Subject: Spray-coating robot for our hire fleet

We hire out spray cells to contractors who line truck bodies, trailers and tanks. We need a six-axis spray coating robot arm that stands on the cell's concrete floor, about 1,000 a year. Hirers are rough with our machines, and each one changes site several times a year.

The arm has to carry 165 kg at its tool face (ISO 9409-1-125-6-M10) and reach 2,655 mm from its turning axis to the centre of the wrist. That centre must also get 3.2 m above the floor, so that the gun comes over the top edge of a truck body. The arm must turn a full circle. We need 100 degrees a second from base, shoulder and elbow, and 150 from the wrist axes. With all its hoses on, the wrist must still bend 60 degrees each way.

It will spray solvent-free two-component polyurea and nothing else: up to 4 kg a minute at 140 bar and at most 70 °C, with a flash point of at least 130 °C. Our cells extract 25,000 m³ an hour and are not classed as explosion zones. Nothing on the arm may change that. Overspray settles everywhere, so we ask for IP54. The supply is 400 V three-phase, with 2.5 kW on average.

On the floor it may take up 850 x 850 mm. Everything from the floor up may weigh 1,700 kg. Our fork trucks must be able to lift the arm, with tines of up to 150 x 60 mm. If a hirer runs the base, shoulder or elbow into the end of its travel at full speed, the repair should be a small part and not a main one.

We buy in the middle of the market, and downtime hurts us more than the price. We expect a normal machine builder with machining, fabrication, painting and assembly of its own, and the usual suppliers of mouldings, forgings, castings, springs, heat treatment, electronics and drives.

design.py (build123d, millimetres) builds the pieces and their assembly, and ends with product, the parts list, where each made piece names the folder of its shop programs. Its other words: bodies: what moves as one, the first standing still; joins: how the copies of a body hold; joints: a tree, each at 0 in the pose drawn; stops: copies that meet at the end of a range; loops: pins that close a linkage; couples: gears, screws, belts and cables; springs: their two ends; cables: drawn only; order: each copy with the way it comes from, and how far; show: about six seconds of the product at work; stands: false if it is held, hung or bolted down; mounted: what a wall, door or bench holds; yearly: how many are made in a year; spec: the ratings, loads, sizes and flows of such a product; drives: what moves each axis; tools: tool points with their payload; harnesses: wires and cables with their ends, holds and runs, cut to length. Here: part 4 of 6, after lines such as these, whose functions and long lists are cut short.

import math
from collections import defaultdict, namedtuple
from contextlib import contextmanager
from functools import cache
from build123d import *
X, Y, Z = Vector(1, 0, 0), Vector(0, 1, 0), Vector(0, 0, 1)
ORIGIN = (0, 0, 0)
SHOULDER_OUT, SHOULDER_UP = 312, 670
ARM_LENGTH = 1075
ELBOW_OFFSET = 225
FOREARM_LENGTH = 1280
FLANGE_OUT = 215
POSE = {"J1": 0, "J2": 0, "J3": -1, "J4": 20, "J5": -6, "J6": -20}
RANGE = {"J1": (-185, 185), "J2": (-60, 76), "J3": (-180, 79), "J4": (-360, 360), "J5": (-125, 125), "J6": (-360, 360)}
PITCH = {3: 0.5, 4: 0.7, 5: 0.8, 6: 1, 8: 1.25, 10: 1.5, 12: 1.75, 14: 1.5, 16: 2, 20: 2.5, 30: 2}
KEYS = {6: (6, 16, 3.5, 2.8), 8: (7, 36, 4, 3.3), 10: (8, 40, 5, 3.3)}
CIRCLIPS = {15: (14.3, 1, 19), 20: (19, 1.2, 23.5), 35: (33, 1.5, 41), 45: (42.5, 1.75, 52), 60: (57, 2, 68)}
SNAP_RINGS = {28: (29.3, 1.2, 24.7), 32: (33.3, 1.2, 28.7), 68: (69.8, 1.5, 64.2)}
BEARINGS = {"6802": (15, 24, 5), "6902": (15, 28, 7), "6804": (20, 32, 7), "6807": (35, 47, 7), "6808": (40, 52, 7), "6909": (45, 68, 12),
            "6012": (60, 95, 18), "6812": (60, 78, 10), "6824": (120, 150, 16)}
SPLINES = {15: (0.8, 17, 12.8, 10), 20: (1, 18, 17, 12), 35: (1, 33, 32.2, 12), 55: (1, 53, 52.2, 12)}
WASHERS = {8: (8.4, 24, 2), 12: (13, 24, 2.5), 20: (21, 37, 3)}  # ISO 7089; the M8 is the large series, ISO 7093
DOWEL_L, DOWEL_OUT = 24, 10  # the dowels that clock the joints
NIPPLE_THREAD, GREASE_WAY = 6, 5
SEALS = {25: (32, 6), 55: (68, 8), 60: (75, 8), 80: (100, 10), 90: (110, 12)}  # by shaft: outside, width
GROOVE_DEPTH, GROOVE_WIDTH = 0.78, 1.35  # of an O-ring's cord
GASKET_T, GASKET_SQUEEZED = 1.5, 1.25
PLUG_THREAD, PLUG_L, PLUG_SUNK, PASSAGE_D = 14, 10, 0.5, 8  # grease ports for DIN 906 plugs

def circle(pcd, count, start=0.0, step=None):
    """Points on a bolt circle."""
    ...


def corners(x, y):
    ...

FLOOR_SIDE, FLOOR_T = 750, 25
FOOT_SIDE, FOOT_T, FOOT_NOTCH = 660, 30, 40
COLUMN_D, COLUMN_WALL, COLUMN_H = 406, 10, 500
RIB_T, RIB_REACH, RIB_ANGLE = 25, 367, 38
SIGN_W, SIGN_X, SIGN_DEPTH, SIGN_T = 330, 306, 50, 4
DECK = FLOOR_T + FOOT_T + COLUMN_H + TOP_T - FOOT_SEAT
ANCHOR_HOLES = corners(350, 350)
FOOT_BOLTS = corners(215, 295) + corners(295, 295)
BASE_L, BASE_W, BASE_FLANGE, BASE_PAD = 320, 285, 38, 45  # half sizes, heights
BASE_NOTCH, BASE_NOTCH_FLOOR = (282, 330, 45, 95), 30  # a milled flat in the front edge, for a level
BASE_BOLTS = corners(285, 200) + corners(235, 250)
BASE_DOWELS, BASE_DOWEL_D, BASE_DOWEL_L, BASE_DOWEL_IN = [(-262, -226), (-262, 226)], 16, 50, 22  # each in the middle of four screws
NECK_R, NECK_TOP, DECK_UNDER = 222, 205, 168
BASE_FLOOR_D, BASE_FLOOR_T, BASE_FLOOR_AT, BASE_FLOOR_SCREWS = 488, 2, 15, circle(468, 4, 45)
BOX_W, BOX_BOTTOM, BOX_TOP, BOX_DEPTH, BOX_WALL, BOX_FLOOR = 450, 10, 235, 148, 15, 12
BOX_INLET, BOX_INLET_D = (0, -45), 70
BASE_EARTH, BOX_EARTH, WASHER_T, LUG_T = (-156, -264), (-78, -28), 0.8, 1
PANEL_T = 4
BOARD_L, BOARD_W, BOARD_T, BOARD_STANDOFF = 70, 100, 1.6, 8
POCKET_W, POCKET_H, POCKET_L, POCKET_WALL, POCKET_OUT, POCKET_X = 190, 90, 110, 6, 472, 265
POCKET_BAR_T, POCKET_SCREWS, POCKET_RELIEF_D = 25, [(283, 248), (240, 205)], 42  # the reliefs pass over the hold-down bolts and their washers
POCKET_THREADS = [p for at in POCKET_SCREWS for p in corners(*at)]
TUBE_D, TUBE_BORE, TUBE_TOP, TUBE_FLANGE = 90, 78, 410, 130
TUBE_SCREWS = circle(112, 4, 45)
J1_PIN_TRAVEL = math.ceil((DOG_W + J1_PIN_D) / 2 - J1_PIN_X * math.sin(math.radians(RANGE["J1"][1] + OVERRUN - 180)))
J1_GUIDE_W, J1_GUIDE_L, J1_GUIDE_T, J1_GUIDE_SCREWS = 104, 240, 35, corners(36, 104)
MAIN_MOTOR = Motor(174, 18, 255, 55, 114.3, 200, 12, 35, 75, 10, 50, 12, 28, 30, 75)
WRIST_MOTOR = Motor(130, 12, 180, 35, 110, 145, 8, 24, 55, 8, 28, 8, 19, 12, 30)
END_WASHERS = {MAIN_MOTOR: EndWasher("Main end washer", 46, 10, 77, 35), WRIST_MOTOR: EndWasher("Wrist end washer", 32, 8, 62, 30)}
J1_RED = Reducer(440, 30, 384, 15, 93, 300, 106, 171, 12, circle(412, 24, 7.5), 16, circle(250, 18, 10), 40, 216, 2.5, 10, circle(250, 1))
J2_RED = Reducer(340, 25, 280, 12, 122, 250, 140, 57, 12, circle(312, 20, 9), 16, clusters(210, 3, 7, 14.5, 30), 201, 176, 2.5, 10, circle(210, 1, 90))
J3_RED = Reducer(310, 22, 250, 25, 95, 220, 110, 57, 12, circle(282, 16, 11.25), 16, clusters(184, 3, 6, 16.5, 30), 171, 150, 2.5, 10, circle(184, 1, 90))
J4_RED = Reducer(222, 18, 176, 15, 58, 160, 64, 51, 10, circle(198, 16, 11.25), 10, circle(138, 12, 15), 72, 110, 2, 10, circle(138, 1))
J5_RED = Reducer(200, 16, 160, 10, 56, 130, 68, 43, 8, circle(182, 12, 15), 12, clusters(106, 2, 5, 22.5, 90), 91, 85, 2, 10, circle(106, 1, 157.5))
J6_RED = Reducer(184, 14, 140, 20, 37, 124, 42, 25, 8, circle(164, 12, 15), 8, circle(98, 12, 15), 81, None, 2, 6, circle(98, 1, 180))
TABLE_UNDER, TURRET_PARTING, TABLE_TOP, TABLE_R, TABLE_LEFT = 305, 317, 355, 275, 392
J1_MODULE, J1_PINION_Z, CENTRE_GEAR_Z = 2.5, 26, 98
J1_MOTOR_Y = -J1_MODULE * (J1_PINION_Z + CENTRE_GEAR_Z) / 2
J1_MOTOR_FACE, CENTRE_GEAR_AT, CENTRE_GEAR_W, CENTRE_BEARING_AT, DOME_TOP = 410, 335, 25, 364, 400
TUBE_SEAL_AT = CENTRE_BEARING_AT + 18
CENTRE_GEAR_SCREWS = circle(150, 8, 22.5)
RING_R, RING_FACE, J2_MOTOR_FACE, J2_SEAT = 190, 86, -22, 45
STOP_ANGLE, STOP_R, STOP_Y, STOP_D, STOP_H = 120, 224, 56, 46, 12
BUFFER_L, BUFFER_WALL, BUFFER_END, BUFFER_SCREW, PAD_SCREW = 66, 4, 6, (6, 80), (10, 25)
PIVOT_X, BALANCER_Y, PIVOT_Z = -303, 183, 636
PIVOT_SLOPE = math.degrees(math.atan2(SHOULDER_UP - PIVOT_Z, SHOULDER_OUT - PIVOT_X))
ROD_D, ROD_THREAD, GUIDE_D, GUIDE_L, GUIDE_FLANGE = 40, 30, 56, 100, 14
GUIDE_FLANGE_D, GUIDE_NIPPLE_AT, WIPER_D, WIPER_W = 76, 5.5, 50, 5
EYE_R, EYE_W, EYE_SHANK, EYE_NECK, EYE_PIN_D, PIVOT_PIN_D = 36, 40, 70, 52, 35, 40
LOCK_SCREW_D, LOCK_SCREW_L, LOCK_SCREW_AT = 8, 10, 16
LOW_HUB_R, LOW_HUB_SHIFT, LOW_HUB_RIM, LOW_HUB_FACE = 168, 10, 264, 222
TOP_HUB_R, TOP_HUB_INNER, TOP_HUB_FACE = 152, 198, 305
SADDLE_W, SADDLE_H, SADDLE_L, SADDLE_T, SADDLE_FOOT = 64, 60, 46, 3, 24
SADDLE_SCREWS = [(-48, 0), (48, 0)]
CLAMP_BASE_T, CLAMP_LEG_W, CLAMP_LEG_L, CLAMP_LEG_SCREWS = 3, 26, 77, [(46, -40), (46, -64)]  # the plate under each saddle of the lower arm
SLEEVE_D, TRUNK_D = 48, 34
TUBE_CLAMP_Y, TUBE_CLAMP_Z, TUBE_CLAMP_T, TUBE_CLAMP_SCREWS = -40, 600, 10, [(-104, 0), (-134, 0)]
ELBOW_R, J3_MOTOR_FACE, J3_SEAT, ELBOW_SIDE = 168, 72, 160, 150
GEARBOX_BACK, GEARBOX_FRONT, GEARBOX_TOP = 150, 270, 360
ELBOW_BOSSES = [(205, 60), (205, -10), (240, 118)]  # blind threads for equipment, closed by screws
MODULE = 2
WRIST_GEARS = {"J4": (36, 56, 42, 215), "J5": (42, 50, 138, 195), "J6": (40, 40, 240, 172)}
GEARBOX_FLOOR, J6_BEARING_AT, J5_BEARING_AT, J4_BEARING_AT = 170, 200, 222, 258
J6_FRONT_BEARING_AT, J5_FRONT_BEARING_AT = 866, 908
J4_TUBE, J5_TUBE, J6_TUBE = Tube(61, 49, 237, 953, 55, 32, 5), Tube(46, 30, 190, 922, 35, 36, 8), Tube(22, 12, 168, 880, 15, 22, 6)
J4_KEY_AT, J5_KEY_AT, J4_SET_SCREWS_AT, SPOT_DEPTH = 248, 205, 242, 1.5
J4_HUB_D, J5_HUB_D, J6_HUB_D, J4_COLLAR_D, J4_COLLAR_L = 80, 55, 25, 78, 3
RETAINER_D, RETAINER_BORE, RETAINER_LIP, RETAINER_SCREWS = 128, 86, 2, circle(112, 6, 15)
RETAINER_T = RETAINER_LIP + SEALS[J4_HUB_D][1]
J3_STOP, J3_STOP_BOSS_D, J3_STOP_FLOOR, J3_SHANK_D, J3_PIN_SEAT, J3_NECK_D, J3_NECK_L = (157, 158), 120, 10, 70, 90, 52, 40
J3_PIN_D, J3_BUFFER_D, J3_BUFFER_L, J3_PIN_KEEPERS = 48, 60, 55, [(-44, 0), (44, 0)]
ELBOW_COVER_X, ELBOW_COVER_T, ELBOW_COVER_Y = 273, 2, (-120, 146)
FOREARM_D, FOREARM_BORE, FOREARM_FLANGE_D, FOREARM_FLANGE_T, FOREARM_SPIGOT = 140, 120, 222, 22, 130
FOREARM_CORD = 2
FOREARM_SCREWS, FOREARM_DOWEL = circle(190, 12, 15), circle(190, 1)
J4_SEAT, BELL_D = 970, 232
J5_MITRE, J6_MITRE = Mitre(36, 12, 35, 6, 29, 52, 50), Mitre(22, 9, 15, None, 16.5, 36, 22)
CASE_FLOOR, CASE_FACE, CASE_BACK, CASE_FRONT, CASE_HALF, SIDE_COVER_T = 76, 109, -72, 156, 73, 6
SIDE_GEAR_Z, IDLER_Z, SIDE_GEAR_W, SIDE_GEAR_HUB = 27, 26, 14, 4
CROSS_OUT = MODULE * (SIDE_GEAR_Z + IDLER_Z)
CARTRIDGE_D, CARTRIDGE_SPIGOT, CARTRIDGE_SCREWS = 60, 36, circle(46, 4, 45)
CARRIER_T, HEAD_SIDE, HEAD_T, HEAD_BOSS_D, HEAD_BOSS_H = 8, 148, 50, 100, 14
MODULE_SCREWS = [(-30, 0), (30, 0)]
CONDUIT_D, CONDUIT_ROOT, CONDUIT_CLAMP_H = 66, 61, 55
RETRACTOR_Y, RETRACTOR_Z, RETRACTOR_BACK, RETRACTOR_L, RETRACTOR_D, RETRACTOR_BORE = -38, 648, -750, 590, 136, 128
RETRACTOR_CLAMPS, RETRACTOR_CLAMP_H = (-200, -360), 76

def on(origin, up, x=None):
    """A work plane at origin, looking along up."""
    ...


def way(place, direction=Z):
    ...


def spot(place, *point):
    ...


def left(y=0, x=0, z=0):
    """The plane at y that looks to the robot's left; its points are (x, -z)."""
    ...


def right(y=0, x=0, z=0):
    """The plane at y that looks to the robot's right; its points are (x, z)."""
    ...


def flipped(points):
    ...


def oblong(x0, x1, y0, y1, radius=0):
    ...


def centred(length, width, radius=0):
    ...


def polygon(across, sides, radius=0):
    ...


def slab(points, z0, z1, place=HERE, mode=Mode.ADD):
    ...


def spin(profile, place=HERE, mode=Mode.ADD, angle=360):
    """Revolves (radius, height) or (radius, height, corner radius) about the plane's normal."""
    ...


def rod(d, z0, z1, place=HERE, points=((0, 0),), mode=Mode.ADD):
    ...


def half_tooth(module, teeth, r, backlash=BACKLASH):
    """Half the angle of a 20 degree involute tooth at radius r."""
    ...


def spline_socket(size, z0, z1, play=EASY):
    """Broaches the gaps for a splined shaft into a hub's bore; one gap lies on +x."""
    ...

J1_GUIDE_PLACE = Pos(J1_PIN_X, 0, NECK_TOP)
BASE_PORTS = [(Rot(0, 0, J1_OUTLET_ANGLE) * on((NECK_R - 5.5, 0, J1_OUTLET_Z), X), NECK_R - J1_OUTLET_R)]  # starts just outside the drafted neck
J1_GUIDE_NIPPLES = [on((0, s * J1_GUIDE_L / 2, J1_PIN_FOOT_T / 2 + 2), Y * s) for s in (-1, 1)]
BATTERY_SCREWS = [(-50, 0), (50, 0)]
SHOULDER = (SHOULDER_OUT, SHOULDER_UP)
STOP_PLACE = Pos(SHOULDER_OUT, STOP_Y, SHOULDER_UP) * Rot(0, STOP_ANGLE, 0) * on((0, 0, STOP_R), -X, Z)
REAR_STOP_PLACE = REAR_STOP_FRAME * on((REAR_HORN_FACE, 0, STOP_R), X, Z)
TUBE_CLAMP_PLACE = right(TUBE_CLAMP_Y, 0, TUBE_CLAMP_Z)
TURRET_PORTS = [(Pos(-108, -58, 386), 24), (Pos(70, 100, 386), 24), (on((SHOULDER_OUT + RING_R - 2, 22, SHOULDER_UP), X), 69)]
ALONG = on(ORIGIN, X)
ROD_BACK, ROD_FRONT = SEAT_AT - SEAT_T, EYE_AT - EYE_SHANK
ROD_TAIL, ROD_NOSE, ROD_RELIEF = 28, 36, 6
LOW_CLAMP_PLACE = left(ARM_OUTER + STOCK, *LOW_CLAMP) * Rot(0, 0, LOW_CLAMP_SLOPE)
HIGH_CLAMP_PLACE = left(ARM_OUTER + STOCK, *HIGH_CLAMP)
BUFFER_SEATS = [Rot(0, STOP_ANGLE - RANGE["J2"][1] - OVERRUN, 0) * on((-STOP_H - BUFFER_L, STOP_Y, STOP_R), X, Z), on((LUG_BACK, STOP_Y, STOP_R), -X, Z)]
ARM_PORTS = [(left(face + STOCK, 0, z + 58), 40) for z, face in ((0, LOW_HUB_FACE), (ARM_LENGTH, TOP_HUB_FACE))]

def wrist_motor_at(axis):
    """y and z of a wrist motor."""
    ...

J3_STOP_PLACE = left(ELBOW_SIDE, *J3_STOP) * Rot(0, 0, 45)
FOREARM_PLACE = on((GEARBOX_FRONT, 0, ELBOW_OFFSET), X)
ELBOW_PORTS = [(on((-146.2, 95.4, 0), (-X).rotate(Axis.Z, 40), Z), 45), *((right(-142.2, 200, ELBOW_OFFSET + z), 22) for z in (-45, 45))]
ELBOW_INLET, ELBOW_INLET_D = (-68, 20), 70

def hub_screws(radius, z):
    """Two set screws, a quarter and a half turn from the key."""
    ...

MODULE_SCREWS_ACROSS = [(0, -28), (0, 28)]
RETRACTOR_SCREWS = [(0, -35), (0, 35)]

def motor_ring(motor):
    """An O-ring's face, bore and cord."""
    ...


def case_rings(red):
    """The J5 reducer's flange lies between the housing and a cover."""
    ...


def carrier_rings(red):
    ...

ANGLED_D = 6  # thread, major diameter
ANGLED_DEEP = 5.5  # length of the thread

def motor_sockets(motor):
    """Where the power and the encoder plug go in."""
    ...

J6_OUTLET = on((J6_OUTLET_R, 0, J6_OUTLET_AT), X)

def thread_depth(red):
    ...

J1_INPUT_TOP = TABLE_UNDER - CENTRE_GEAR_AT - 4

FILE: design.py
@cache
def mitre_gear(mitre):
    """A straight bevel gear of 45 degrees: apex at the origin, hub toward +z, one tooth on +x."""
    r, cone = MODULE * mitre.teeth / 2, math.sqrt(0.5)
    distance, virtual = r / cone, mitre.teeth / cone
    small = 1 - mitre.face / distance
    heel = lambda up: (r + up * cone, r - up * cone)
    flank = [(up, (distance + up) * math.sin(half_tooth(MODULE, virtual, distance + up, 0.2))) for up in (-1.4 * MODULE, -0.6 * MODULE, 0.2 * MODULE, 0.95 * MODULE)]
    section = [Vector(heel(up)[0], s * half, heel(up)[1]) for s in (1, -1) for up, half in flank[::s]]
    tooth = Solid.make_loft([Wire.make_polygon([p * f for p in section]) for f in (0.995, small + 0.005)], True)
    root, under = heel(-1.25 * MODULE), heel(-2 * MODULE)
    toe = [(v[0] * small, v[1] * small) for v in (heel(-1.9 * MODULE), root)]
    bore, nose = (mitre.bore, mitre.bore + 6.8) if mitre.key else (SPLINES[mitre.bore][2], mitre.bore + 3)
    with BuildPart() as gear:
        spin([(bore / 2, mitre.front), (toe[0][0] - 0.5, mitre.front), *toe, root, under, (mitre.hub / 2, under[1]), (mitre.hub / 2, mitre.back - 2),
              (nose / 2 + 0.1, mitre.back - 2), (nose / 2, mitre.back), (bore / 2 + 1, mitre.back), (bore / 2, mitre.back - 1)])
        add([Rot(0, 0, k * 360 / mitre.teeth) * tooth for k in range(mitre.teeth)])
        if mitre.key:
            slab(oblong(0, bore / 2 + KEYS[mitre.key][3], -mitre.key / 2, mitre.key / 2), 0, mitre.back, mode=Mode.SUBTRACT)
        else:
            spline_socket(mitre.bore, 0, mitre.back)
    return gear.part


@cache
def make_j5_mitre_gear():
    return mitre_gear(J5_MITRE)


@cache
def make_j6_mitre_gear():
    return mitre_gear(J6_MITRE)


@cache
def clamp_insert(bore):
    with BuildPart() as block:
        slab(oblong(-SADDLE_W / 2, SADDLE_W / 2, 0, SADDLE_H, 4), -SADDLE_L / 2, SADDLE_L / 2, right())
        for side in (-1, 1):
            slab(oblong(-SADDLE_W / 2 - SADDLE_T, SADDLE_W / 2 + SADDLE_T, 0, SADDLE_H + SADDLE_T, 6), *sorted((side * SADDLE_L / 2, side * (SADDLE_L / 2 + 3))), right())
        rod(bore, -SADDLE_L, SADDLE_L, right(0, 0, SADDLE_H / 2), mode=Mode.SUBTRACT)
    return block.part


@cache
def make_harness_grommet():
    """Seals and grips each cable on its jacket."""
    with BuildPart() as grommet:
        spin([(TRUNK_D / 2, -BOX_FLOOR), (BOX_INLET_D / 2, -BOX_FLOOR), (BOX_INLET_D / 2, 0), (BOX_INLET_D / 2 + 6, 0), (BOX_INLET_D / 2 + 6, 6), (TRUNK_D / 2, 6)])
    return grommet.part


@cache
def make_elbow_grommet():
    r, t = ELBOW_INLET_D / 2, ELBOW_COVER_T
    with BuildPart() as grommet:
        spin([(SLEEVE_D / 2, -t - 8), (r + 3, -t - 8), (r + 3, -t), (r, -t), (r, 0), (r + 3, 0), (r + 3, 8, 2), (SLEEVE_D / 2, 8)])
    return grommet.part


@cache
def panel_socket(housing):
    width, length = housing.cut
    with BuildPart() as socket:
        slab(centred(43, housing.length, 4), 0, 4)
        slab(centred(43, length + 6, 4), 4, 28)
        slab(centred(width - 1, length - 2, 2), -16, 0)
        slab(centred(width - 1, length - 2, 3), 12, 28, mode=Mode.SUBTRACT)
        rod(4.5, 0, 4, points=housing.screws, mode=Mode.SUBTRACT)
    return socket.part


@cache
def make_battery_box():
    with BuildPart() as box:
        slab(centred(116, 78, 6), 0, 4)
        slab(centred(80, 78, 10), 4, 76)
        rod(4.5, 0, 4, points=BATTERY_SCREWS, mode=Mode.SUBTRACT)
    return box.part


@cache
def make_standoff():
    with BuildPart() as post:
        slab(polygon(5.5, 6), 0, BOARD_STANDOFF)
        rod(3, -PANEL_T, 0)
        rod(3, 2, BOARD_STANDOFF, mode=Mode.SUBTRACT)
    return post.part


CLAMP_THREAD = 18


def ring_clamp(bore, height, width, wall, screws):
    """A two-part clamp on a foot; the pipe runs along x."""
    half = screws[1][1] + 10
    with BuildPart() as clamp:
        rod(bore + 2 * wall, -width / 2, width / 2, on((0, 0, height), X))
        slab(centred(width, 2 * half, 3), 0, height - bore / 4)
        rod(bore, -width, width, on((0, 0, height), X), mode=Mode.SUBTRACT)
        rod(8, 0, CLAMP_THREAD, points=screws, mode=Mode.SUBTRACT)
    return clamp.part


@cache
def make_retractor_clamp():
    return ring_clamp(RETRACTOR_D, RETRACTOR_CLAMP_H, 26, 4, RETRACTOR_SCREWS)


@cache
def make_conduit_clamp():
    return ring_clamp(CONDUIT_D, CONDUIT_CLAMP_H, 60, 15, MODULE_SCREWS_ACROSS)


def head_module(side_view, height, ports, inlets=()):
    """A block on one side of the head; the head's front is -y. ports are plugged; inlets, as (place, diameter), take the hoses."""
    with BuildPart() as block:
        slab(side_view, -HEAD_T / 2, MODULE_FRONT, right())
        rod(16, 0, 5, right(-MODULE_FRONT), ports)
        for place, d in inlets:
            rod(d + 3, -INLET_H, 0, place)
        rod(6.6, 0, height, points=MODULE_SCREWS, mode=Mode.SUBTRACT)
        rod(11, 10, height, points=MODULE_SCREWS, mode=Mode.SUBTRACT)
    return block.part


MODULE_FRONT, MANIFOLD_L, MANIFOLD_H, VALVE_L, VALVE_H = 36, 124, 56, 92, 34
INLET_H = 4
MANIFOLD_INLETS = {name: (on((MANIFOLD_L / 2 + INLET_H, y, z), X), d) for name, y, z, d in (("Atomising air", -17, 38, 16), ("Trigger air", 8, 20, 12), ("Purge air", 13, 42, 8))}
VALVE_INLETS = [(on((s * (VALVE_L / 2 + INLET_H), -2, VALVE_H / 2), X * s), 12) for s in (-1, 1)]
GUN_W, GUN_H, NOZZLE_AT, NOZZLE_L, STRAINER_AT, STRAINER_OUT = 104, 128, (0, -12), 76, 42, 24


@cache
def make_air_manifold():
    return head_module(oblong(-MANIFOLD_L / 2, MANIFOLD_L / 2, 0, MANIFOLD_H, 6), MANIFOLD_H, [(x, 30) for x in (-42, -14, 14, 42)], MANIFOLD_INLETS.values())


@cache
def make_fluid_valve():
    return head_module(oblong(-VALVE_L / 2, VALVE_L / 2, 0, VALVE_H, 6), VALVE_H, [(-24, 17), (24, 17)], VALVE_INLETS)


@cache
def make_spray_gun():
    half = GUN_W / 2
    body = head_module([(-half, 0), (half, 0), (half, 70, 20), (24, GUN_H, 8), (-24, GUN_H, 8), (-half, 70, 20)], GUN_H, [(0, 35), (0, 85)])
    with BuildPart() as gun:
        add(body)
        rod(12, GUN_H - 12, GUN_H, points=[NOZZLE_AT], mode=Mode.SUBTRACT)
        for side in (X, -X):
            rod(12, half - 10, half, on((0, NOZZLE_AT[1], STRAINER_AT), side), mode=Mode.SUBTRACT)
    return gun.part


@cache
def make_strainer():
    """Screws along z into one fluid's passage in the gun's side; its bowl hangs along x."""
    with BuildPart() as strainer:
        rod(12, -9, 0)
        slab(polygon(19, 6), 0, 10)
        slab(centred(28, 28, 4), 10, STRAINER_OUT + 14)
        across = on((0, 0, STRAINER_OUT), X)
        rod(20, -34, 70, across)
        for z in (-28, 18, 56):
            slab(polygon(24, 6), z, z + 12, across)
    return strainer.part


@cache
def make_spray_nozzle():
    with BuildPart() as nozzle:
        spin([(1, -10), (6, -10), (6, 0), (13, 0), (13, 14), (8, 16), (8, NOZZLE_L - 16), (11, NOZZLE_L - 14), (11, NOZZLE_L - 6), (4, NOZZLE_L), (1, NOZZLE_L)])
    return nozzle.part


# ================================================================ what the pieces are
YELLOW, SIGNAL_YELLOW, GREY, BLACK = "#ecc63e paint", "#f0c400 paint", "#4b4e52 paint", "#17181a paint"
STEEL, GEAR_STEEL, SHAFT_STEEL = "mild steel S235", "case-hardening steel 16MnCr5", "alloy steel 42CrMo4"
IRON, CAST_ALUMINIUM, ALUMINIUM = "ductile iron", "aluminium A356", "aluminium 6061-T6"
# The gears run on their flanks as hobbed and hardened, with backlash for the quench, as no machine here grinds teeth
PIECES = {}


def made(material, finish, *names, **more):
    for name in names:
        PIECES[name] = {"folder": name.lower().replace(" ", "_"), "material": material, "finish": finish, **more}


def bought(name, sold_as, material, finish, grams=None, **more):
    PIECES[name] = {"bought": sold_as, "material": material, "finish": finish, **({"grams": grams} if grams else {}), **more}


def threads(points, d, z0, z1, male=False):
    return [{"male": male, "d": d, "pitch": PITCH[d], "from": [*p, z0], "to": [*p, z1]} for p in points]


made(STEEL, "#b9bcc0 paint", "Floor plate")
made(STEEL, SIGNAL_YELLOW, "Riser foot", "Riser column", "Riser rib", "Riser top", "Riser panel")
made("cast iron", GREY, "Base")
made(STEEL, GREY, "Base floor")
made(CAST_ALUMINIUM, "#6d7074 paint", "Connector box")
made(STEEL, GREY, "Connector panel")
made("structural steel S355", GREY, "Pocket bar", "Stop guide")
made("structural steel S355", "#2c2d30 paint", "Fork pocket")
made("rubber NBR", "black rubber", "Panel gasket", "Side gasket")
made("FR4", "green", "Encoder board")
made(IRON, YELLOW, "Turret", "Lower arm", "Balancer can", "Wrist body")
made(CAST_ALUMINIUM, YELLOW, "Elbow housing", "Forearm", "Tilt housing")
made(STEEL, YELLOW, "Balancer lid", "Balancer end plate", "Harness guard", "Clamp plate", "Cable cover", "Clamp base", "Cable saddle", "Elbow cover", "Side cover")
made(ALUMINIUM, YELLOW, "J5 cover")
made(GEAR_STEEL, "steel", "Centre gear", "J1 pinion", "J4 pinion", "J5 pinion", "J6 pinion", "J4 wheel", "J5 wheel", "J6 wheel", "Side gear", "Idler gear")
made("steel C45", "steel", "Cable tube", "J4 drive tube", "J5 drive tube", "Cartridge", "Spring seat", "Rod eye", "Tool flange", "Main end washer", "Wrist end washer")
made(STEEL, "steel", "Bearing retainer")
made(SHAFT_STEEL, "steel", "J6 drive tube", "J5 stub shaft", "J6 stub shaft", "Cross shaft", "Idler pin")
made(SHAFT_STEEL, "blackened steel", "Pivot pin", "Eye pin", "J1 stop pin")
made("structural steel S355", YELLOW, "J3 stop pin")
made("aluminium 6063-T6", YELLOW, "Stop buffer")
made("steel C45", "blackened steel", "Stop pad")
made(SHAFT_STEEL, "chrome", "Balancer rod", threads=threads([(0, 0)], ROD_THREAD, ROD_BACK - ROD_TAIL, ROD_BACK + 4, True) + threads([(0, 0)], ROD_THREAD, ROD_FRONT + ROD_NOSE, ROD_FRONT + 4, True))
PIECES["Rod eye"]["threads"] = [{"male": False, "d": ROD_THREAD, "pitch": 2, "from": [ROD_RELIEF - EYE_SHANK, 0, EYE_W / 2], "to": [ROD_NOSE + 4 - EYE_SHANK, 0, EYE_W / 2]}]
made("phosphor bronze", "bronze", "Guide bush")
made("spring steel", "blackened steel", "Outer spring", "Middle spring", "Inner spring", "Retractor spring")
made(STEEL, BLACK, "Hose carrier", "Retractor bracket", "Bracket post", "Bracket foot", "Bracket shelf")
made(ALUMINIUM, BLACK, "Head body", "Retractor tube")
made(ALUMINIUM, "aluminium", "Retractor end")
made("acetal (POM)", "black plastic", "Retractor slider")

MOTOR_PARTS = {"case": ("aluminium", BLACK), "stator": ("laminated steel and copper", "copper"), "rotor": ("steel with magnets", "steel"),
               "brake": ("steel", "zinc steel"), "encoder": ("aluminium", "aluminium"), "cap": ("PA6-GF30", "#b3191c plastic")}
MOTORS = {"Main motor": (MAIN_MOTOR, "AC servo motor 400 V 5.5 kW, 30 N m and 18 A at stall, 4000 rpm, flange 174, with shaft seal, 35 N m brake 90 V and absolute encoder 5 V", (6200, 11500, 6300, 2900, 200, 450)),
          "Wrist motor": (WRIST_MOTOR, "AC servo motor 400 V 2.5 kW, 12 N m and 7 A at stall, 4000 rpm, flange 130, with shaft seal, 15 N m brake 90 V and absolute encoder 5 V", (2700, 3900, 2200, 1300, 200, 180))}
for size, (motor, sold_as, masses) in MOTORS.items():
    for (which, (material, finish)), grams in zip(MOTOR_PARTS.items(), masses):
        bought(f"{size} {which}", sold_as, material, finish, grams)
    PIECES[f"{size} rotor"]["threads"] = threads([(0, 0)], motor.centre, motor.reach, motor.reach - motor.centre_depth)
    PIECES[f"Centre screw M{motor.centre}"] = {"bought": f"ISO10642 M{motor.centre}x{END_WASHERS[motor].screw}", "finish": "blackened steel"}

# rated output torque (2.5 times as much while speeding up), and the masses of case, carrier and input
REDUCERS = {"J1": (J1_RED, 3200, (42000, 39000, 7500)), "J2": (J2_RED, 5300, (16500, 44000, 2300)), "J3": (J3_RED, 4400, (12500, 31000, 2000)),
            "J4": (J4_RED, 1200, (3800, 9800, 700)), "J5": (J5_RED, 1000, (5000, 5800, 1000)), "J6": (J6_RED, 600, (2400, 5300, 220))}
TILTING = {"J1": 20500, "J2": 11000, "J3": 8300, "J4": 2700, "J5": 2150, "J6": 2000}  # the moment that the main bearings are rated for
OPTIONS = {"J1": ", hollow", "J4": ", solid type with a bored and splined input gear, greased for life", "J6": ", splined input, M6 grease outlet"}
for axis, (red, torque, masses) in REDUCERS.items():
    sold_as = f"cycloidal reducer {red.flange_d}, {red.ratio} to 1, {torque} N m, with seals and main bearings for {TILTING[axis]} N m of tilt{OPTIONS.get(axis, '')}"
    bought(f"{axis} reducer case", sold_as, "alloy steel", "#2b2c30 paint", masses[0],
           threads=[{"male": False, "d": 6, "pitch": PITCH[6], "from": list(J6_OUTLET.position), "to": list(spot(J6_OUTLET, 0, 0, -9.5))}] * (red is J6_RED))
    bought(f"{axis} reducer carrier", sold_as, "alloy steel", "steel", masses[1],
           threads=[] if red is J5_RED else threads(red.out_bolts, red.out_screw, red.out, red.out - thread_depth(red)))
    bought(f"{axis} reducer input", sold_as, "alloy steel", "steel", masses[2],
           threads=threads(CENTRE_GEAR_SCREWS, 8, J1_INPUT_TOP, J1_INPUT_TOP + 18) if red is J1_RED else [])

for size, sizes in BEARINGS.items():
    for ring in ("inner", "outer"):
        bought(f"Bearing {size} {ring} ring", "sealed ball bearing {}-2RS C3, {} x {} x {}".format(size, *sizes), "bearing steel 100Cr6", "steel")
for d, sizes in SEALS.items():
    rubber = "FKM" if d in (J4_HUB_D, J5_HUB_D, J6_HUB_D) else "NBR"  # the gearbox's seals run at up to 14 m/s
    bought(f"Shaft seal {d}", "rotary shaft seal {} x {} x {}, type AS, {}".format(d, *sizes, rubber), f"rubber {rubber}", "black rubber")
for d in CIRCLIPS:
    bought(f"Circlip {d}", f"external circlip DIN 471 {d}", "spring steel", "blackened steel", flexible=True)
for bore in SNAP_RINGS:
    bought(f"Snap ring {bore}", f"internal snap ring without lugs, type SB {bore}", "spring steel", "blackened steel", flexible=True)
bought("Key 6", "parallel key DIN 6885 A 6 x {} x {}".format(*KEYS[6]), "steel C45", "steel")
for axis, mitre in (("J5", J5_MITRE), ("J6", J6_MITRE)):
    bought(f"{axis} mitre gear", f"hardened mitre gear, module {MODULE}, {mitre.teeth} teeth, bore {mitre.bore} {'with keyway' if mitre.key else 'splined'}", GEAR_STEEL, "steel")
bought("Grease nipple", "grease nipple M6, DIN 71412 A, straight", "steel C45", "zinc steel", threads=threads([(0, 0)], NIPPLE_THREAD, 0, -5.5, True))
bought("Angled nipple", "grease nipple M6, DIN 71412 B, 45 degrees", "steel C45", "zinc steel", 6.1, threads=threads([(0, 0)], ANGLED_D, 0, -ANGLED_DEEP, True))
bought("Lock screw", f"set screw M{LOCK_SCREW_D} x {LOCK_SCREW_L} with brass tip", "steel C45", "blackened steel", threads=threads([(0, 0)], LOCK_SCREW_D, 0, 1.5 - LOCK_SCREW_L, True))
bought("Floor anchor", "resin anchor rod M20 with nut and filling washer", "steel C45", "zinc steel")
bought("Cup plug", f"cup plug DIN 443 {J6_TUBE.bore}", STEEL, "zinc steel")
bought("Rod wiper", f"rod wiper {ROD_D} x {WIPER_D} x {WIPER_W}", "rubber NBR", "black rubber")
bought("Grease plug", "taper screw plug DIN 906 M14 x 1.5", "steel C45", "zinc steel", threads=threads([(0, 0)], PLUG_THREAD, 0, -PLUG_L, True))
PIECES["Set screw"] = {"bought": "ISO4026 M6x8"}
DOWELS = {"Dowel": (10, DOWEL_L), "Small dowel": (J6_RED.dowel, DOWEL_L), "Base dowel": (BASE_DOWEL_D, BASE_DOWEL_L)}
for name, sizes in DOWELS.items():
    PIECES[name] = {"bought": "ISO2338 {}x{}".format(*sizes)}
for d in (12, 20):
    PIECES[f"Washer {d}"] = {"bought": f"ISO7089 M{d}"}
bought("Washer 8", "large washer ISO 7093, {} x {} x {}".format(*WASHERS[8]), "steel C45", "zinc steel")
bought("Pivot bush", "wrapped bronze bush 40 x 44 x 20 with grease pockets", "phosphor bronze", "bronze")
bought("Eye bush", "wrapped bronze bush 35 x 39 x 40 with grease pockets", "phosphor bronze", "bronze")
bought("Rod nut", "prevailing-torque hexagon nut M30 x 2", "steel C45", "zinc steel", threads=threads([(0, 0)], ROD_THREAD, 0, 24))
bought("End cap", "rubber-covered end cap 80 x 8", "rubber NBR", "black rubber")
for name, sizes, finish in (("Buffer screw", BUFFER_SCREW, "zinc steel"), ("Pad screw", PAD_SCREW, "blackened steel")):
    PIECES[name] = {"bought": "ISO10642 M{}x{}".format(*sizes), "finish": finish}
bought("J3 buffer", f"urethane sleeve {J3_BUFFER_D} x {J3_BUFFER_L}, tight on {J3_PIN_D}, 90 Shore A", "TPU", "black rubber")
bought("Conduit shell", f"ribbed half shell for conduit {CONDUIT_D}", "PA6-GF30", "black plastic")
for d in (SLEEVE_D, TRUNK_D):
    bought(f"Clamp insert {d}", f"split rubber clamp insert, bore {d}", "rubber NBR", "black rubber")
bought("Harness grommet", f"split cable entry {BOX_INLET_D} with a sealing slit for each of twelve cables, IP54, gripping", "rubber NBR", "black rubber")
bought("Elbow grommet", f"split cable entry grommet {ELBOW_INLET_D}, bore {SLEEVE_D}", "rubber NBR", "black rubber")
bought("Panel socket", "heavy-duty panel socket size 24B, six modules with male crimp contacts, 500 V 25 A, earthed frame, with gasket", "aluminium", "#8d9094 paint", 330)
bought("Signal socket", "heavy-duty panel socket size 10B, one 42-way insert with female crimp contacts, 250 V 10 A, with gasket", "aluminium", "#8d9094 paint", 210)
bought("Battery box", "battery box with four D cells, 6 V, with gasket", "ABS", "black plastic", 700)
bought("Standoff", "hexagon standoff M3 x 8, male and female", "brass C360", "brass", threads=threads([(0, 0)], 3, 0, -PANEL_T, True) + threads([(0, 0)], 3, BOARD_STANDOFF, 2))
bought("Retractor clamp", f"two-part pipe clamp {RETRACTOR_D} on a foot", "aluminium", BLACK, threads=threads(RETRACTOR_SCREWS, 8, 0, CLAMP_THREAD))
bought("Conduit clamp", f"two-part swivel clamp for conduit {CONDUIT_D}", "PA6-GF30", "black plastic", threads=threads(MODULE_SCREWS_ACROSS, 8, 0, CLAMP_THREAD))
bought("Air manifold", "manifold block with three air passages, a check valve in the purge air, FKM face seals, 10 bar", "aluminium", BLACK, 1000)
bought("Fluid valve", "fluid block with hand shut-off and check valve, FKM face seals, 210 bar", "aluminium", BLACK, 500)
STRAINERS = [on((s * GUN_W / 2, NOZZLE_AT[1], STRAINER_AT), X * s, Z) for s in (-1, 1)]
bought("Spray gun", "automatic two-component polyurea spray gun, impingement mixing, air operated and air purged, manifold mounted with FKM face seals, 210 bar", "aluminium", BLACK, 1700, threads=threads([NOZZLE_AT], 12, GUN_H, GUN_H - 12)
       + [{"male": False, "d": 12, "pitch": PITCH[12], "from": list(p.position), "to": list(spot(p, 0, 0, -10))} for p in STRAINERS])
bought("Spray nozzle", "nozzle extension with fan tip, M12", "stainless steel 303", "chrome", 130, threads=threads([(0, 0)], 12, 0, -10, True))
bought("Strainer", "screw-in fluid strainer, M12, 210 bar", "stainless steel 303", "chrome", 380, threads=threads([(0, 0)], 12, 0, -9, True))


# ================================================================ where they go, and in what order
PLACES, BODIES, ORDER = defaultdict(list), defaultdict(list), [[]]
JOINS, JOINTS, COUPLES, LOOPS, STOPS = [], [], [], [], []


def listed(vector):
    return [round(v, 6) for v in vector]


def put(piece, place, body):
    PLACES[piece].append(place)
    name = f"{piece}-{len(PLACES[piece])}"
    BODIES[body].append(name)
    return name


def step(names, come, travel):
    ORDER[-1].append({"put": names, "from": listed(come), "travel": travel} if ORDER[-1] else {"put": names})


def fit(piece, place, body, come=Z, travel=150, join=None):
    """Puts one copy, which comes from that side of its own frame; join: (the other copy, how)."""
    name = put(piece, place, body)
    step([name], way(place, come), travel)
    if join:
        JOINS.append([name, *join])
    return name


@contextmanager
def group(name, come, travel):
    """What is built aside on the bench, and then goes in as one."""
    ORDER.append([])
    yield
    built = ORDER.pop()
    ORDER[0].append({"group": name, "steps": built})
    step([f"@{name}"], come, travel)


# Screws are of class 12.9 and go in with threadlocker, which also seals the threads that open into a gear room.
# In aluminium they engage about two diameters, and are tightened to the torque of class 8.8; so are the M16 of the fork pockets.
# The M20 run in mild steel: they stand on hardened washers (300 HV), and are tightened to 320 N m, which is 100 kN, under half of what strips the thread.
# The cartridges, the bearing retainer, the cable tube and the connector box are set in flange sealant
def screws(d, length, place, points, body, from_side=False, washers=False, finish="blackened steel", lift=0):
    """from_side: a wider part stands further along the axis, so each is brought in from outside its circle. lift: it comes from the front or the back, at that height."""
    screw = f"Screw M{d}x{length}"
    PIECES[screw] = {"bought": f"ISO4762 M{d}x{length}", "finish": finish}
    for piece, height in [(f"Washer {d}", 0), (screw, WASHERS[d][2])] if washers else [(screw, 0)]:
        names = [put(piece, place * Pos(*p, height), body) for p in points]
        if from_side:
            ORDER[-1] += [{"put": [name], "path": [listed(way(place) * (length + 4)), listed(way(place, Vector(*p)) * 2)]} for name, p in zip(names, points)]
        elif lift:
            ORDER[-1] += [{"put": [name], "path": [listed(way(place) * lift), listed(way(place, X) * 2 * x)]} for name, (x, _) in zip(names, points)]
        else:
            step(names, way(place), length + d + 4)
    return names


def bearing(size, place, inner, outer, come=Z, travel=60, outer_join="press"):
    """inner, outer: the body and the copy that each ring sits on."""
    rings = [put(f"Bearing {size} {ring} ring", place, body) for ring, (body, _) in (("inner", inner), ("outer", outer))]
    step(rings, way(place, come), travel)
    JOINS.extend([[rings[0], inner[1], "press"], [rings[1], outer[1], outer_join]])


def key(width, shaft, d, z, body, copy):
    fit(f"Key {width}", shaft * on((d / 2 - KEYS[width][2], 0, z), X, Z), body, travel=20, join=(copy, "press"))


def clip(d, shaft, z, side, body, copy, travel=20):
    """A negative travel: it comes from the other side, before the part that it holds."""
    fit(f"Circlip {d}", shaft * Pos(0, 0, z - (side < 0) * CIRCLIPS[d][1]), body, Z * math.copysign(1, side * travel), abs(travel), (copy, "snap"))


def snap(bore, shaft, z, body, copy, side=-1):
    fit(f"Snap ring {bore}", shaft * Pos(0, 0, z - (side < 0) * SNAP_RINGS[bore][1]), body, Z * side, 50, (copy, "snap"))


def by_path(*moves):
    """The last step takes these straight moves, from its place outward."""
    ORDER[-1][-1] = {"put": ORDER[-1][-1]["put"], "path": [listed(move) for move in moves]}


def lip_seal(d, mouth, body, copy):
    """A gearbox seal, pressed in from the rear until its open side is flush with the mouth of its seat."""
    fit(f"Shaft seal {d}", FOREARM * on((0, 0, mouth + SEALS[d][1]), -Z), body, travel=50, join=(copy, "press"))


def seal(place, body, face, bore, cord):
    """An O-ring, stuck into its groove with grease."""
    piece = f"O-ring {bore}x{cord}"
    bought(piece, f"O-ring {bore} x {cord}, 70 Shore A", "rubber NBR", "black rubber")
    fit(piece, place * face * Pos(0, 0, -GROOVE_DEPTH * cord / 2), body, travel=100)


def earth_point(d, length, place):
    """A screw of its own, over a lug and a washer whose teeth cut through the paint."""
    bought(f"Earth washer {d}", f"serrated lock washer DIN 6798 A {d + 0.4}", "spring steel", "zinc steel")
    PIECES[f"Earth screw M{d}x{length}"] = {"bought": f"ISO4762 M{d}x{length}", "finish": "zinc steel"}
    fit(f"Earth washer {d}", place, "base", travel=10)
    return fit(f"Earth screw M{d}x{length}", place * Pos(0, 0, WASHER_T + LUG_T), "base", travel=length + d + 4)


def plugs(frame, ports, body):
    for place, _ in ports:
        fit("Grease plug", frame * place * Pos(0, 0, -PLUG_SUNK), body, travel=20)


def gasketed(gasket_piece, face, body):
    """Lays a gasket on a face, and returns where the cover lies once its screws are tight."""
    fit(gasket_piece, face * Pos(0, 0, (GASKET_SQUEEZED - GASKET_T) / 2), body, travel=30)
    return face * Pos(0, 0, GASKET_SQUEEZED)


def hinge(name, parent, place, moves=None, **more):
    JOINTS.append({"name": name, "type": "hinge", "on": parent, "moves": moves or name, "at": listed(place.position), "axis": listed(way(place)), **more})


def main_axis(name, parent, moves, place):
    hinge(name, parent, place, moves, range=[end - POSE[name] for end in RANGE[name]], after={other: 0 for other in POSE if other != name})


def sense(a, b):
    return -1 if way(a).dot(way(b)) < -0.5 else 1


def meshed(a, a_teeth, b, b_teeth):
    """The frame b, turned so that a gap of its gear meets a tooth of the gear at a."""
    def bearing_of(own, other):
        toward = way(other) if abs(way(own).dot(way(other))) < 0.5 else other.position - own.position
        return math.degrees(math.atan2(toward.dot(way(own, Y)), toward.dot(way(own, X))))

    return b * Rot(0, 0, bearing_of(b, a) - sense(a, b) * (180 - bearing_of(a, b) * a_teeth) / b_teeth)


def geared(follower, driver):
    """Each is (joint, copy, frame, teeth)."""
    COUPLES.append({"follows": follower[0], "drive": driver[0], "ratio": -sense(follower[2], driver[2]) * driver[3] / follower[3], "between": [follower[1], driver[1]]})


def reducer(axis, case, carrier, shaft):
    """Begins a group with the reducer, its O-rings and its dowel; each of its three parts is (place, body)."""
    red = REDUCERS[axis][0]
    step([put(f"{axis} reducer {which}", *where) for which, where in (("case", case), ("carrier", carrier), ("input", shaft))], Z, 0)
    for where, rings in ((case, case_rings), (carrier, carrier_rings)):
        for ring in rings(red):
            seal(*where, *ring)
    place, body = carrier
    fit("Dowel" if red.dowel == 10 else "Small dowel", place * Pos(*red.dowel_at[0], red.out + DOWEL_OUT - DOWEL_L), body, travel=30, join=(f"{axis} reducer carrier-1", "press"))


def reduced(axis, follower, output="carrier"):
    COUPLES.append({"follows": follower, "drive": axis, "ratio": REDUCERS[axis][0].ratio, "between": [f"{axis} reducer input-1", f"{axis} reducer {output}-1"], "unit": True})


MOTOR_AT, MOTOR_COPIES = {}, {}


def servo(axis, size, place, shaft, body, gear=False):
    """Fits a motor with its pinion; shaft is the frame of its rotor."""
    motor, rotor = MOTORS[size][0], f"{axis} rotor"
    with group(f"{axis} motor", -way(place), 250):
        MOTOR_COPIES[axis] = {which: put(f"{size} {which}", *((shaft, rotor) if which == "rotor" else (place, body))) for which in MOTOR_PARTS}
        step(list(MOTOR_COPIES[axis].values()), Z, 0)
        seal(place, body, *motor_ring(motor))
        if gear:
            end = END_WASHERS[motor]
            fit(f"{axis} pinion", shaft, rotor, travel=90)
            fit(end.piece, shaft * Pos(0, 0, end.at), rotor, travel=30)
            fit(f"Centre screw M{motor.centre}", shaft * Pos(0, 0, end.at + end.t), rotor, travel=60)
    length = 5 * math.floor((motor.flange + 1.65 * motor.screw) / 5)
    screws(motor.screw, length, place * on((0, 0, -motor.flange), -Z), circle(motor.pcd, 4, 45), body)
    hinge(rotor, body, shaft)
    MOTOR_AT[axis] = [place * socket for socket in motor_sockets(motor)]


CLAMP_AT = {}

def saddle(name, place, body, bore=SLEEVE_D, screw=12):
    """Closes a split insert round the laid harness."""
    CLAMP_AT[name] = (fit(f"Clamp insert {bore}", place, body, travel=70), place * Pos(0, 0, SADDLE_H / 2))
    fit("Cable saddle", place, body, travel=70)
    screws(8, screw, place * Pos(0, 0, SADDLE_T), SADDLE_SCREWS, body)


BASE = Pos(0, 0, DECK) * Rot(0, 0, -90)
TURRET = BASE * Rot(0, 0, POSE["J1"])
ARM = TURRET * Pos(SHOULDER_OUT, 0, SHOULDER_UP) * Rot(0, POSE["J2"], 0)
ELBOW = ARM * Pos(0, 0, ARM_LENGTH) * Rot(0, POSE["J3"], 0)
WRIST = ELBOW * Pos(FOREARM_LENGTH, 0, ELBOW_OFFSET) * Rot(POSE["J4"], 0, 0)
TILT = WRIST * Rot(0, POSE["J5"], 0)
TOOL = TILT * Pos(FLANGE_OUT, 0, 0) * Rot(POSE["J6"], 0, 0)
BALANCER = TURRET * Pos(PIVOT_X, BALANCER_Y, PIVOT_Z) * Rot(0, -PIVOT_SLOPE, 0)
main_axis("J1", "base", "turret", TURRET)
main_axis("J2", "turret", "lower arm", ARM * left())
main_axis("J3", "lower arm", "elbow", ELBOW * left())
main_axis("J4", "elbow", "wrist", WRIST * ALONG)
main_axis("J5", "wrist", "tilt", TILT * left())
main_axis("J6", "tilt", "tool", TOOL * ALONG)

# ---- riser
GROUND = BASE * Pos(0, 0, -DECK)
FOOT_TOP = GROUND * Pos(0, 0, FLOOR_T + FOOT_T)
fit("Floor plate", GROUND, "base")
for at in ANCHOR_HOLES:  # their resin also fills the play in the plate's holes
    fit("Floor anchor", GROUND * Pos(*at, FLOOR_T), "base", travel=40, join=("Floor plate-1", "glue"))
with group("riser", Z, 100):
    fit("Riser foot", GROUND * Pos(0, 0, FLOOR_T), "base")
    fit("Riser column", FOOT_TOP, "base", join=("Riser foot-1", "weld"))
    for angle in (RIB_ANGLE, 180 - RIB_ANGLE, 180 + RIB_ANGLE, -RIB_ANGLE):
        rib = fit("Riser rib", FOOT_TOP * Rot(0, 0, angle) * right(RIB_T / 2), "base", X, join=("Riser column-1", "weld"))
        JOINS.append([rib, "Riser foot-1", "weld"])
    fit("Riser top", FOOT_TOP * Pos(0, 0, COLUMN_H), "base", join=("Riser column-1", "weld"))
    JOINS.extend([f"Riser rib-{k}", "Riser top-1", "weld"] for k in range(1, 5))
    fit("Riser panel", FOOT_TOP * on((SIGN_X, 0, 0), -X, -Y), "base", -Z, join=("Riser foot-1", "weld"))
    JOINS.append(["Riser panel-1", "Riser top-1", "weld"])
screws(20, 55, FOOT_TOP, FOOT_BOLTS, "base", washers=True, finish="zinc steel")  # zinc flake
for at in BASE_DOWELS:
    fit("Base dowel", BASE * Pos(*at, -BASE_DOWEL_IN), "base", travel=30, join=("Riser top-1", "press"))

# ---- J1: built in a turnover fixture with the turret on its back, then turned over and set on the riser by its fork pockets
J1_PLACE = on((0, 0, TABLE_UNDER), -Z)
CENTRE = TURRET * Pos(0, 0, CENTRE_GEAR_AT)
with group("turret and base", Z, 100):
    fit("Turret", TURRET, "turret")
    plugs(TURRET, TURRET_PORTS, "turret")
    fit("Shaft seal 90", TURRET * on((0, 0, TUBE_SEAL_AT + SEALS[TUBE_D][1]), -Z), "turret", travel=160, join=("Turret-1", "press"))
    with group("J1 reducer", -Z, 170):
        reducer("J1", (TURRET * J1_PLACE, "turret"), (BASE * J1_PLACE, "base"), (TURRET * J1_PLACE, "J1 centre gear"))
        fit("Centre gear", CENTRE, "J1 centre gear", travel=30)
        screws(8, 25, CENTRE * Pos(0, 0, CENTRE_GEAR_W - 9), CENTRE_GEAR_SCREWS, "J1 centre gear")
        # pressed by its inner ring, while a split anvil under the gear's rim takes the force
        bearing("6824", TURRET * Pos(0, 0, CENTRE_BEARING_AT), ("J1 centre gear", "Centre gear-1"), ("turret", "Turret-1"), Z, 30, "glue")
    screws(12, 50, TURRET * J1_PLACE * Pos(0, 0, J1_RED.flange_t), J1_RED.case_bolts, "turret")
    with group("base", -Z, 110):
        fit("Base", BASE, "base")
        plugs(BASE, BASE_PORTS, "base")
        fit("J1 stop pin", BASE * J1_GUIDE_PLACE, "stop pin", travel=30)
        fit("Stop guide", BASE * J1_GUIDE_PLACE, "base", travel=90)
        screws(12, 45, BASE * J1_GUIDE_PLACE * Pos(0, 0, J1_GUIDE_T - 13), J1_GUIDE_SCREWS, "base")
        for place in J1_GUIDE_NIPPLES:
            fit("Grease nipple", BASE * J1_GUIDE_PLACE * place, "base", travel=20)
        for fore, side in corners(1, 1):
            face_up = fore * side  # two of the four bars are turned over
            with group(f"{'front' if fore > 0 else 'rear'} {'left' if side > 0 else 'right'} fork pocket", Z, 40):
                bar = fit("Pocket bar", BASE * on((0, 0, BASE_PAD + (face_up < 0) * POCKET_BAR_T), Z * face_up, X * fore), "base")
                fit("Fork pocket", BASE * on((fore * POCKET_X - POCKET_L / 2, side * POCKET_OUT, BASE_PAD + POCKET_BAR_T + POCKET_H / 2), X), "base", Y, 20, (bar, "weld"))
        screws(16, 50, BASE * Pos(0, 0, BASE_PAD + POCKET_BAR_T), POCKET_THREADS, "base")
    screws(16, 55, BASE * on((0, 0, DECK_UNDER), -Z), J1_RED.out_bolts, "base")
    fit("Cable tube", BASE * Pos(0, 0, DECK_UNDER), "base", -Z, 440)
    screws(6, 16, BASE * on((0, 0, DECK_UNDER - 8), -Z), TUBE_SCREWS, "base")
    fit("Base floor", BASE * on((0, 0, BASE_FLOOR_AT), -Z), "base", travel=60)
    screws(6, 12, BASE * on((0, 0, BASE_FLOOR_AT - BASE_FLOOR_T), -Z), BASE_FLOOR_SCREWS, "base")
hinge("J1 centre gear", "turret", CENTRE)
reduced("J1", "J1 centre gear")
JOINTS.append({"name": "J1 stop", "type": "slide", "on": "base", "moves": "stop pin", "at": listed(spot(BASE * J1_GUIDE_PLACE, 0, 0, J1_GUIDE_T / 2)), "axis": listed(way(BASE, Y)),
               "range": [-J1_PIN_TRAVEL, J1_PIN_TRAVEL]})
STOPS += [{"joint": "J1 stop", "at": side * J1_PIN_TRAVEL, "between": ["J1 stop pin-1", "Stop guide-1"]} for side in (-1, 1)]
screws(20, 75, BASE * Pos(0, 0, BASE_PAD), BASE_BOLTS, "base", washers=True, lift=120)
earth_point(8, 12, BASE * Pos(*BASE_EARTH, BASE_NOTCH_FLOOR))  # for the site's 16 mm2 earth bond

fit("Clamp plate", TURRET * TUBE_CLAMP_PLACE, "turret", travel=30)
screws(10, 25, TURRET * TUBE_CLAMP_PLACE * Pos(0, 0, TUBE_CLAMP_T), TUBE_CLAMP_SCREWS, "turret")
motor_place = TURRET * on((0, J1_MOTOR_Y, J1_MOTOR_FACE), -Z, -X)
shaft = meshed(CENTRE, CENTRE_GEAR_Z, motor_place, J1_PINION_Z)
servo("J1", "Main motor", motor_place, shaft, "turret", gear=True)
geared(("J1 rotor", "J1 pinion-1", shaft, J1_PINION_Z), ("J1 centre gear", "Centre gear-1", CENTRE, CENTRE_GEAR_Z))
for place in (STOP_PLACE, REAR_STOP_PLACE):
    fit("Stop pad", TURRET * place, "turret", travel=20)
    fit("Pad screw", TURRET * place * Pos(0, 0, STOP_H), "turret", travel=PAD_SCREW[1] + 10)

# ---- J2 and the lower arm
seat = TURRET * left(J2_SEAT, *SHOULDER)
motor_place = TURRET * on((SHOULDER_OUT, J2_MOTOR_FACE, SHOULDER_UP), Y, -Z)
with group("J2 reducer", way(seat), 200):
    reducer("J2", (seat, "turret"), (ARM * left(J2_SEAT), "lower arm"), (motor_place * Pos(0, 0, J2_SEAT - J2_MOTOR_FACE), "J2 rotor"))
screws(12, 45, seat * Pos(0, 0, J2_RED.flange_t), J2_RED.case_bolts, "turret")
servo("J2", "Main motor", motor_place, motor_place, "turret")
reduced("J2", "J2 rotor")
fit("Lower arm", ARM, "lower arm", Y, 400)
screws(16, 60, ARM * left(LOW_HUB_FACE), J2_RED.out_bolts, "lower arm")
plugs(ARM, ARM_PORTS, "lower arm")
for place in BUFFER_SEATS:
    fit("Stop buffer", ARM * place, "lower arm", travel=20)
    fit("Buffer screw", ARM * place * Pos(0, 0, BUFFER_L), "lower arm", travel=BUFFER_SCREW[1] + 10)
for place in (LOW_CLAMP_PLACE, HIGH_CLAMP_PLACE):
    fit("Clamp base", ARM * place, "lower arm", travel=30)
    screws(6, 12, ARM * place * Pos(0, 0, CLAMP_BASE_T), CLAMP_LEG_SCREWS, "lower arm")

# ---- the wrist's drive train: where each gear stands and how it is turned
J5_BEVEL = WRIST * right()
J5_PINION = meshed(J5_BEVEL, J5_MITRE.teeth, WRIST * on(ORIGIN, -X), J5_MITRE.teeth)
CROSS = WRIST * left()
J6_PINION = meshed(CROSS, J6_MITRE.teeth, WRIST * on(ORIGIN, -X), J6_MITRE.teeth)
IDLER = meshed(CROSS, SIDE_GEAR_Z, TILT * left(0, CROSS_OUT / 2), IDLER_Z)
OUTER_CROSS = meshed(IDLER, IDLER_Z, TILT * left(0, CROSS_OUT), SIDE_GEAR_Z)
J6_INPUT = meshed(OUTER_CROSS, J6_MITRE.teeth, TILT * on((CROSS_OUT, 0, 0), X), J6_MITRE.teeth)
J5_STUB, J6_STUB = J5_PINION * Rot(180, 0, 0), J6_PINION * Rot(180, 0, 0)
FOREARM = ELBOW * on((0, 0, ELBOW_OFFSET), X)
SHAFTS = {"J4": FOREARM, "J5": J5_STUB * Pos(0, 0, -FOREARM_LENGTH), "J6": J6_STUB * Pos(0, 0, -FOREARM_LENGTH)}

# ---- J3 and the elbow
motor_place = ELBOW * on((0, J3_MOTOR_FACE, 0), Y, -Z)
with group("elbow", way(ELBOW, -Y), 150):
    fit("Elbow housing", ELBOW, "elbow")
    plugs(ELBOW, ELBOW_PORTS, "elbow")
    with group("J3 reducer", way(ELBOW, Y), 200):
        reducer("J3", (ELBOW * left(J3_SEAT), "elbow"), (ARM * left(J3_SEAT, 0, ARM_LENGTH), "lower arm"), (motor_place * Pos(0, 0, J3_SEAT - J3_MOTOR_FACE), "J3 rotor"))
    screws(12, 45, ELBOW * left(J3_SEAT + J3_RED.flange_t), J3_RED.case_bolts, "elbow")
    servo("J3", "Main motor", motor_place, motor_place, "elbow")
    stop = ELBOW * J3_STOP_PLACE
    fit("J3 stop pin", stop, "elbow", travel=110)
    screws(8, 20, stop, J3_PIN_KEEPERS, "elbow", washers=True)
    fit("J3 buffer", stop * Pos(0, 0, J3_NECK_L), "elbow", travel=70, join=("J3 stop pin-1", "press"))
    fit("Dowel", ELBOW * FOREARM_PLACE * Pos(*FOREARM_DOWEL[0], DOWEL_OUT - DOWEL_L), "elbow", travel=30, join=("Elbow housing-1", "press"))
    for axis, sockets in (("J6", -Y), ("J5", -Y), ("J4", Z)):
        small, large, _, _ = WRIST_GEARS[axis]
        motor_place = ELBOW * on((GEARBOX_BACK, *wrist_motor_at(axis)), X, sockets)
        shaft = meshed(SHAFTS[axis], large, motor_place, small)
        servo(axis, "Wrist motor", motor_place, shaft, "elbow", gear=True)
        geared((f"{axis} rotor", f"{axis} pinion-1", shaft, small), ("J4 shaft" if axis == "J4" else f"{axis} wheel", f"{axis} wheel-1", SHAFTS[axis], large))
screws(10, 12, ELBOW * left(ELBOW_SIDE + 9), flipped(ELBOW_BOSSES), "elbow")
screws(16, 55, ARM * left(TOP_HUB_FACE, 0, ARM_LENGTH), J3_RED.out_bolts, "lower arm")
reduced("J3", "J3 rotor")

# ---- forearm: its three concentric tubes go in from the rear, each with its bearing, and it comes to the elbow as a closed unit
seal(ELBOW, "elbow", FOREARM_PLACE, FOREARM_SPIGOT, FOREARM_CORD)
with group("forearm", way(FOREARM), 160):
    fit("Forearm", ELBOW * FOREARM_PLACE, "elbow")
    frame, body, tube = SHAFTS["J4"], "J4 shaft", "J4 drive tube-1"
    with group("J4 tube", -way(FOREARM), 740):
        fit("J4 drive tube", frame, body)
        clip(60, frame, J4_BEARING_AT + BEARINGS["6012"][2], 1, body, tube, -50)
        bearing("6012", FOREARM * Pos(0, 0, J4_BEARING_AT), (body, tube), ("elbow", "Forearm-1"), -Z)
    key(6, frame, 60, J4_KEY_AT, body, tube)
    retainer = ELBOW * on((J4_BEARING_AT, 0, ELBOW_OFFSET), -X)
    fit("Bearing retainer", retainer, "elbow", travel=30)
    screws(5, 25, retainer * Pos(0, 0, RETAINER_T), RETAINER_SCREWS, "elbow")
    lip_seal(J4_HUB_D, J4_BEARING_AT - RETAINER_T, "elbow", "Bearing retainer-1")
    fit("J4 wheel", frame * Pos(0, 0, WRIST_GEARS["J4"][3]), body, -Z, 50)
    for place in hub_screws(30 - SPOT_DEPTH + 8, J4_SET_SCREWS_AT):
        fit("Set screw", frame * place, body, travel=20)

    frame, body, tube = SHAFTS["J5"], "J5 shaft", "J5 drive tube-1"
    with group("J5 tube", -way(FOREARM), 740):
        fit("J5 drive tube", frame, body)
        clip(45, frame, J5_BEARING_AT + BEARINGS["6909"][2], 1, body, tube, -60)
        bearing("6909", FOREARM * Pos(0, 0, J5_BEARING_AT), (body, tube), ("J4 shaft", "J4 wheel-1"), -Z)
        key(6, frame, 45, J5_KEY_AT, body, tube)
    snap(68, FOREARM, J5_BEARING_AT, "J4 shaft", "J4 wheel-1")
    lip_seal(J5_HUB_D, WRIST_GEARS["J4"][3] - J4_COLLAR_L, "J4 shaft", "J4 wheel-1")
    fit("J5 wheel", frame * Pos(0, 0, WRIST_GEARS["J5"][3]), "J5 wheel", -Z, 50)
    clip(45, frame, WRIST_GEARS["J5"][3], -1, body, tube)

    frame, body, tube = SHAFTS["J6"], "J6 shaft", "J6 drive tube-1"
    with group("J6 tube", -way(FOREARM), 740):
        fit("J6 drive tube", frame, body)
        fit("Cup plug", frame * on((0, 0, J6_TUBE.rear + 6), -Z), body, travel=20, join=(tube, "press"))
        bearing("6804", FOREARM * Pos(0, 0, J6_BEARING_AT), (body, tube), ("J5 shaft", "J5 drive tube-1"), -Z)
    snap(32, SHAFTS["J5"], J6_BEARING_AT, "J5 shaft", "J5 drive tube-1")
    lip_seal(J6_HUB_D, J5_TUBE.rear, "J5 shaft", "J5 drive tube-1")
    fit("J6 wheel", frame * Pos(0, 0, WRIST_GEARS["J6"][3]), "J6 wheel", -Z, 50)
    clip(20, frame, WRIST_GEARS["J6"][3], -1, body, tube)

    bearing("6804", FOREARM * Pos(0, 0, J6_FRONT_BEARING_AT), ("J6 shaft", "J6 drive tube-1"), ("J5 shaft", "J5 drive tube-1"), travel=120)
    bearing("6808", FOREARM * Pos(0, 0, J5_FRONT_BEARING_AT), ("J5 shaft", "J5 drive tube-1"), ("J4 shaft", "J4 drive tube-1"), travel=80)
    seat = FOREARM * Pos(0, 0, J4_SEAT)
    with group("J4 reducer", way(seat), 70):
        reducer("J4", (seat, "elbow"), (WRIST * on((J4_SEAT - FOREARM_LENGTH, 0, 0), X), "wrist"), (seat, "J4 shaft"))
    screws(10, 40, seat * Pos(0, 0, J4_RED.flange_t), J4_RED.case_bolts, "elbow")
screws(12, 50, ELBOW * FOREARM_PLACE * Pos(0, 0, FOREARM_FLANGE_T), FOREARM_SCREWS, "elbow", from_side=True, washers=True)
hinge("J4 shaft", "elbow", FOREARM * Pos(0, 0, J4_BEARING_AT))
reduced("J4", "J4 shaft")


# ---- wrist, built on the bench
def cartridge(name, place, shaft, housing, body):
    with group(name, way(place), 110):
        sleeve_copy = fit("Cartridge", place, housing)
        copy = fit("Cross shaft", shaft, body, travel=90)
        for z, come in ((J6_MITRE.back, -Z), (CASE_FLOOR - BEARINGS["6902"][2], Z)):
            bearing("6902", shaft * Pos(0, 0, z), (body, copy), (housing, sleeve_copy), come, 40)
    screws(5, 25, place * Pos(0, 0, CASE_FLOOR - 8), CARTRIDGE_SCREWS, housing)
    return copy
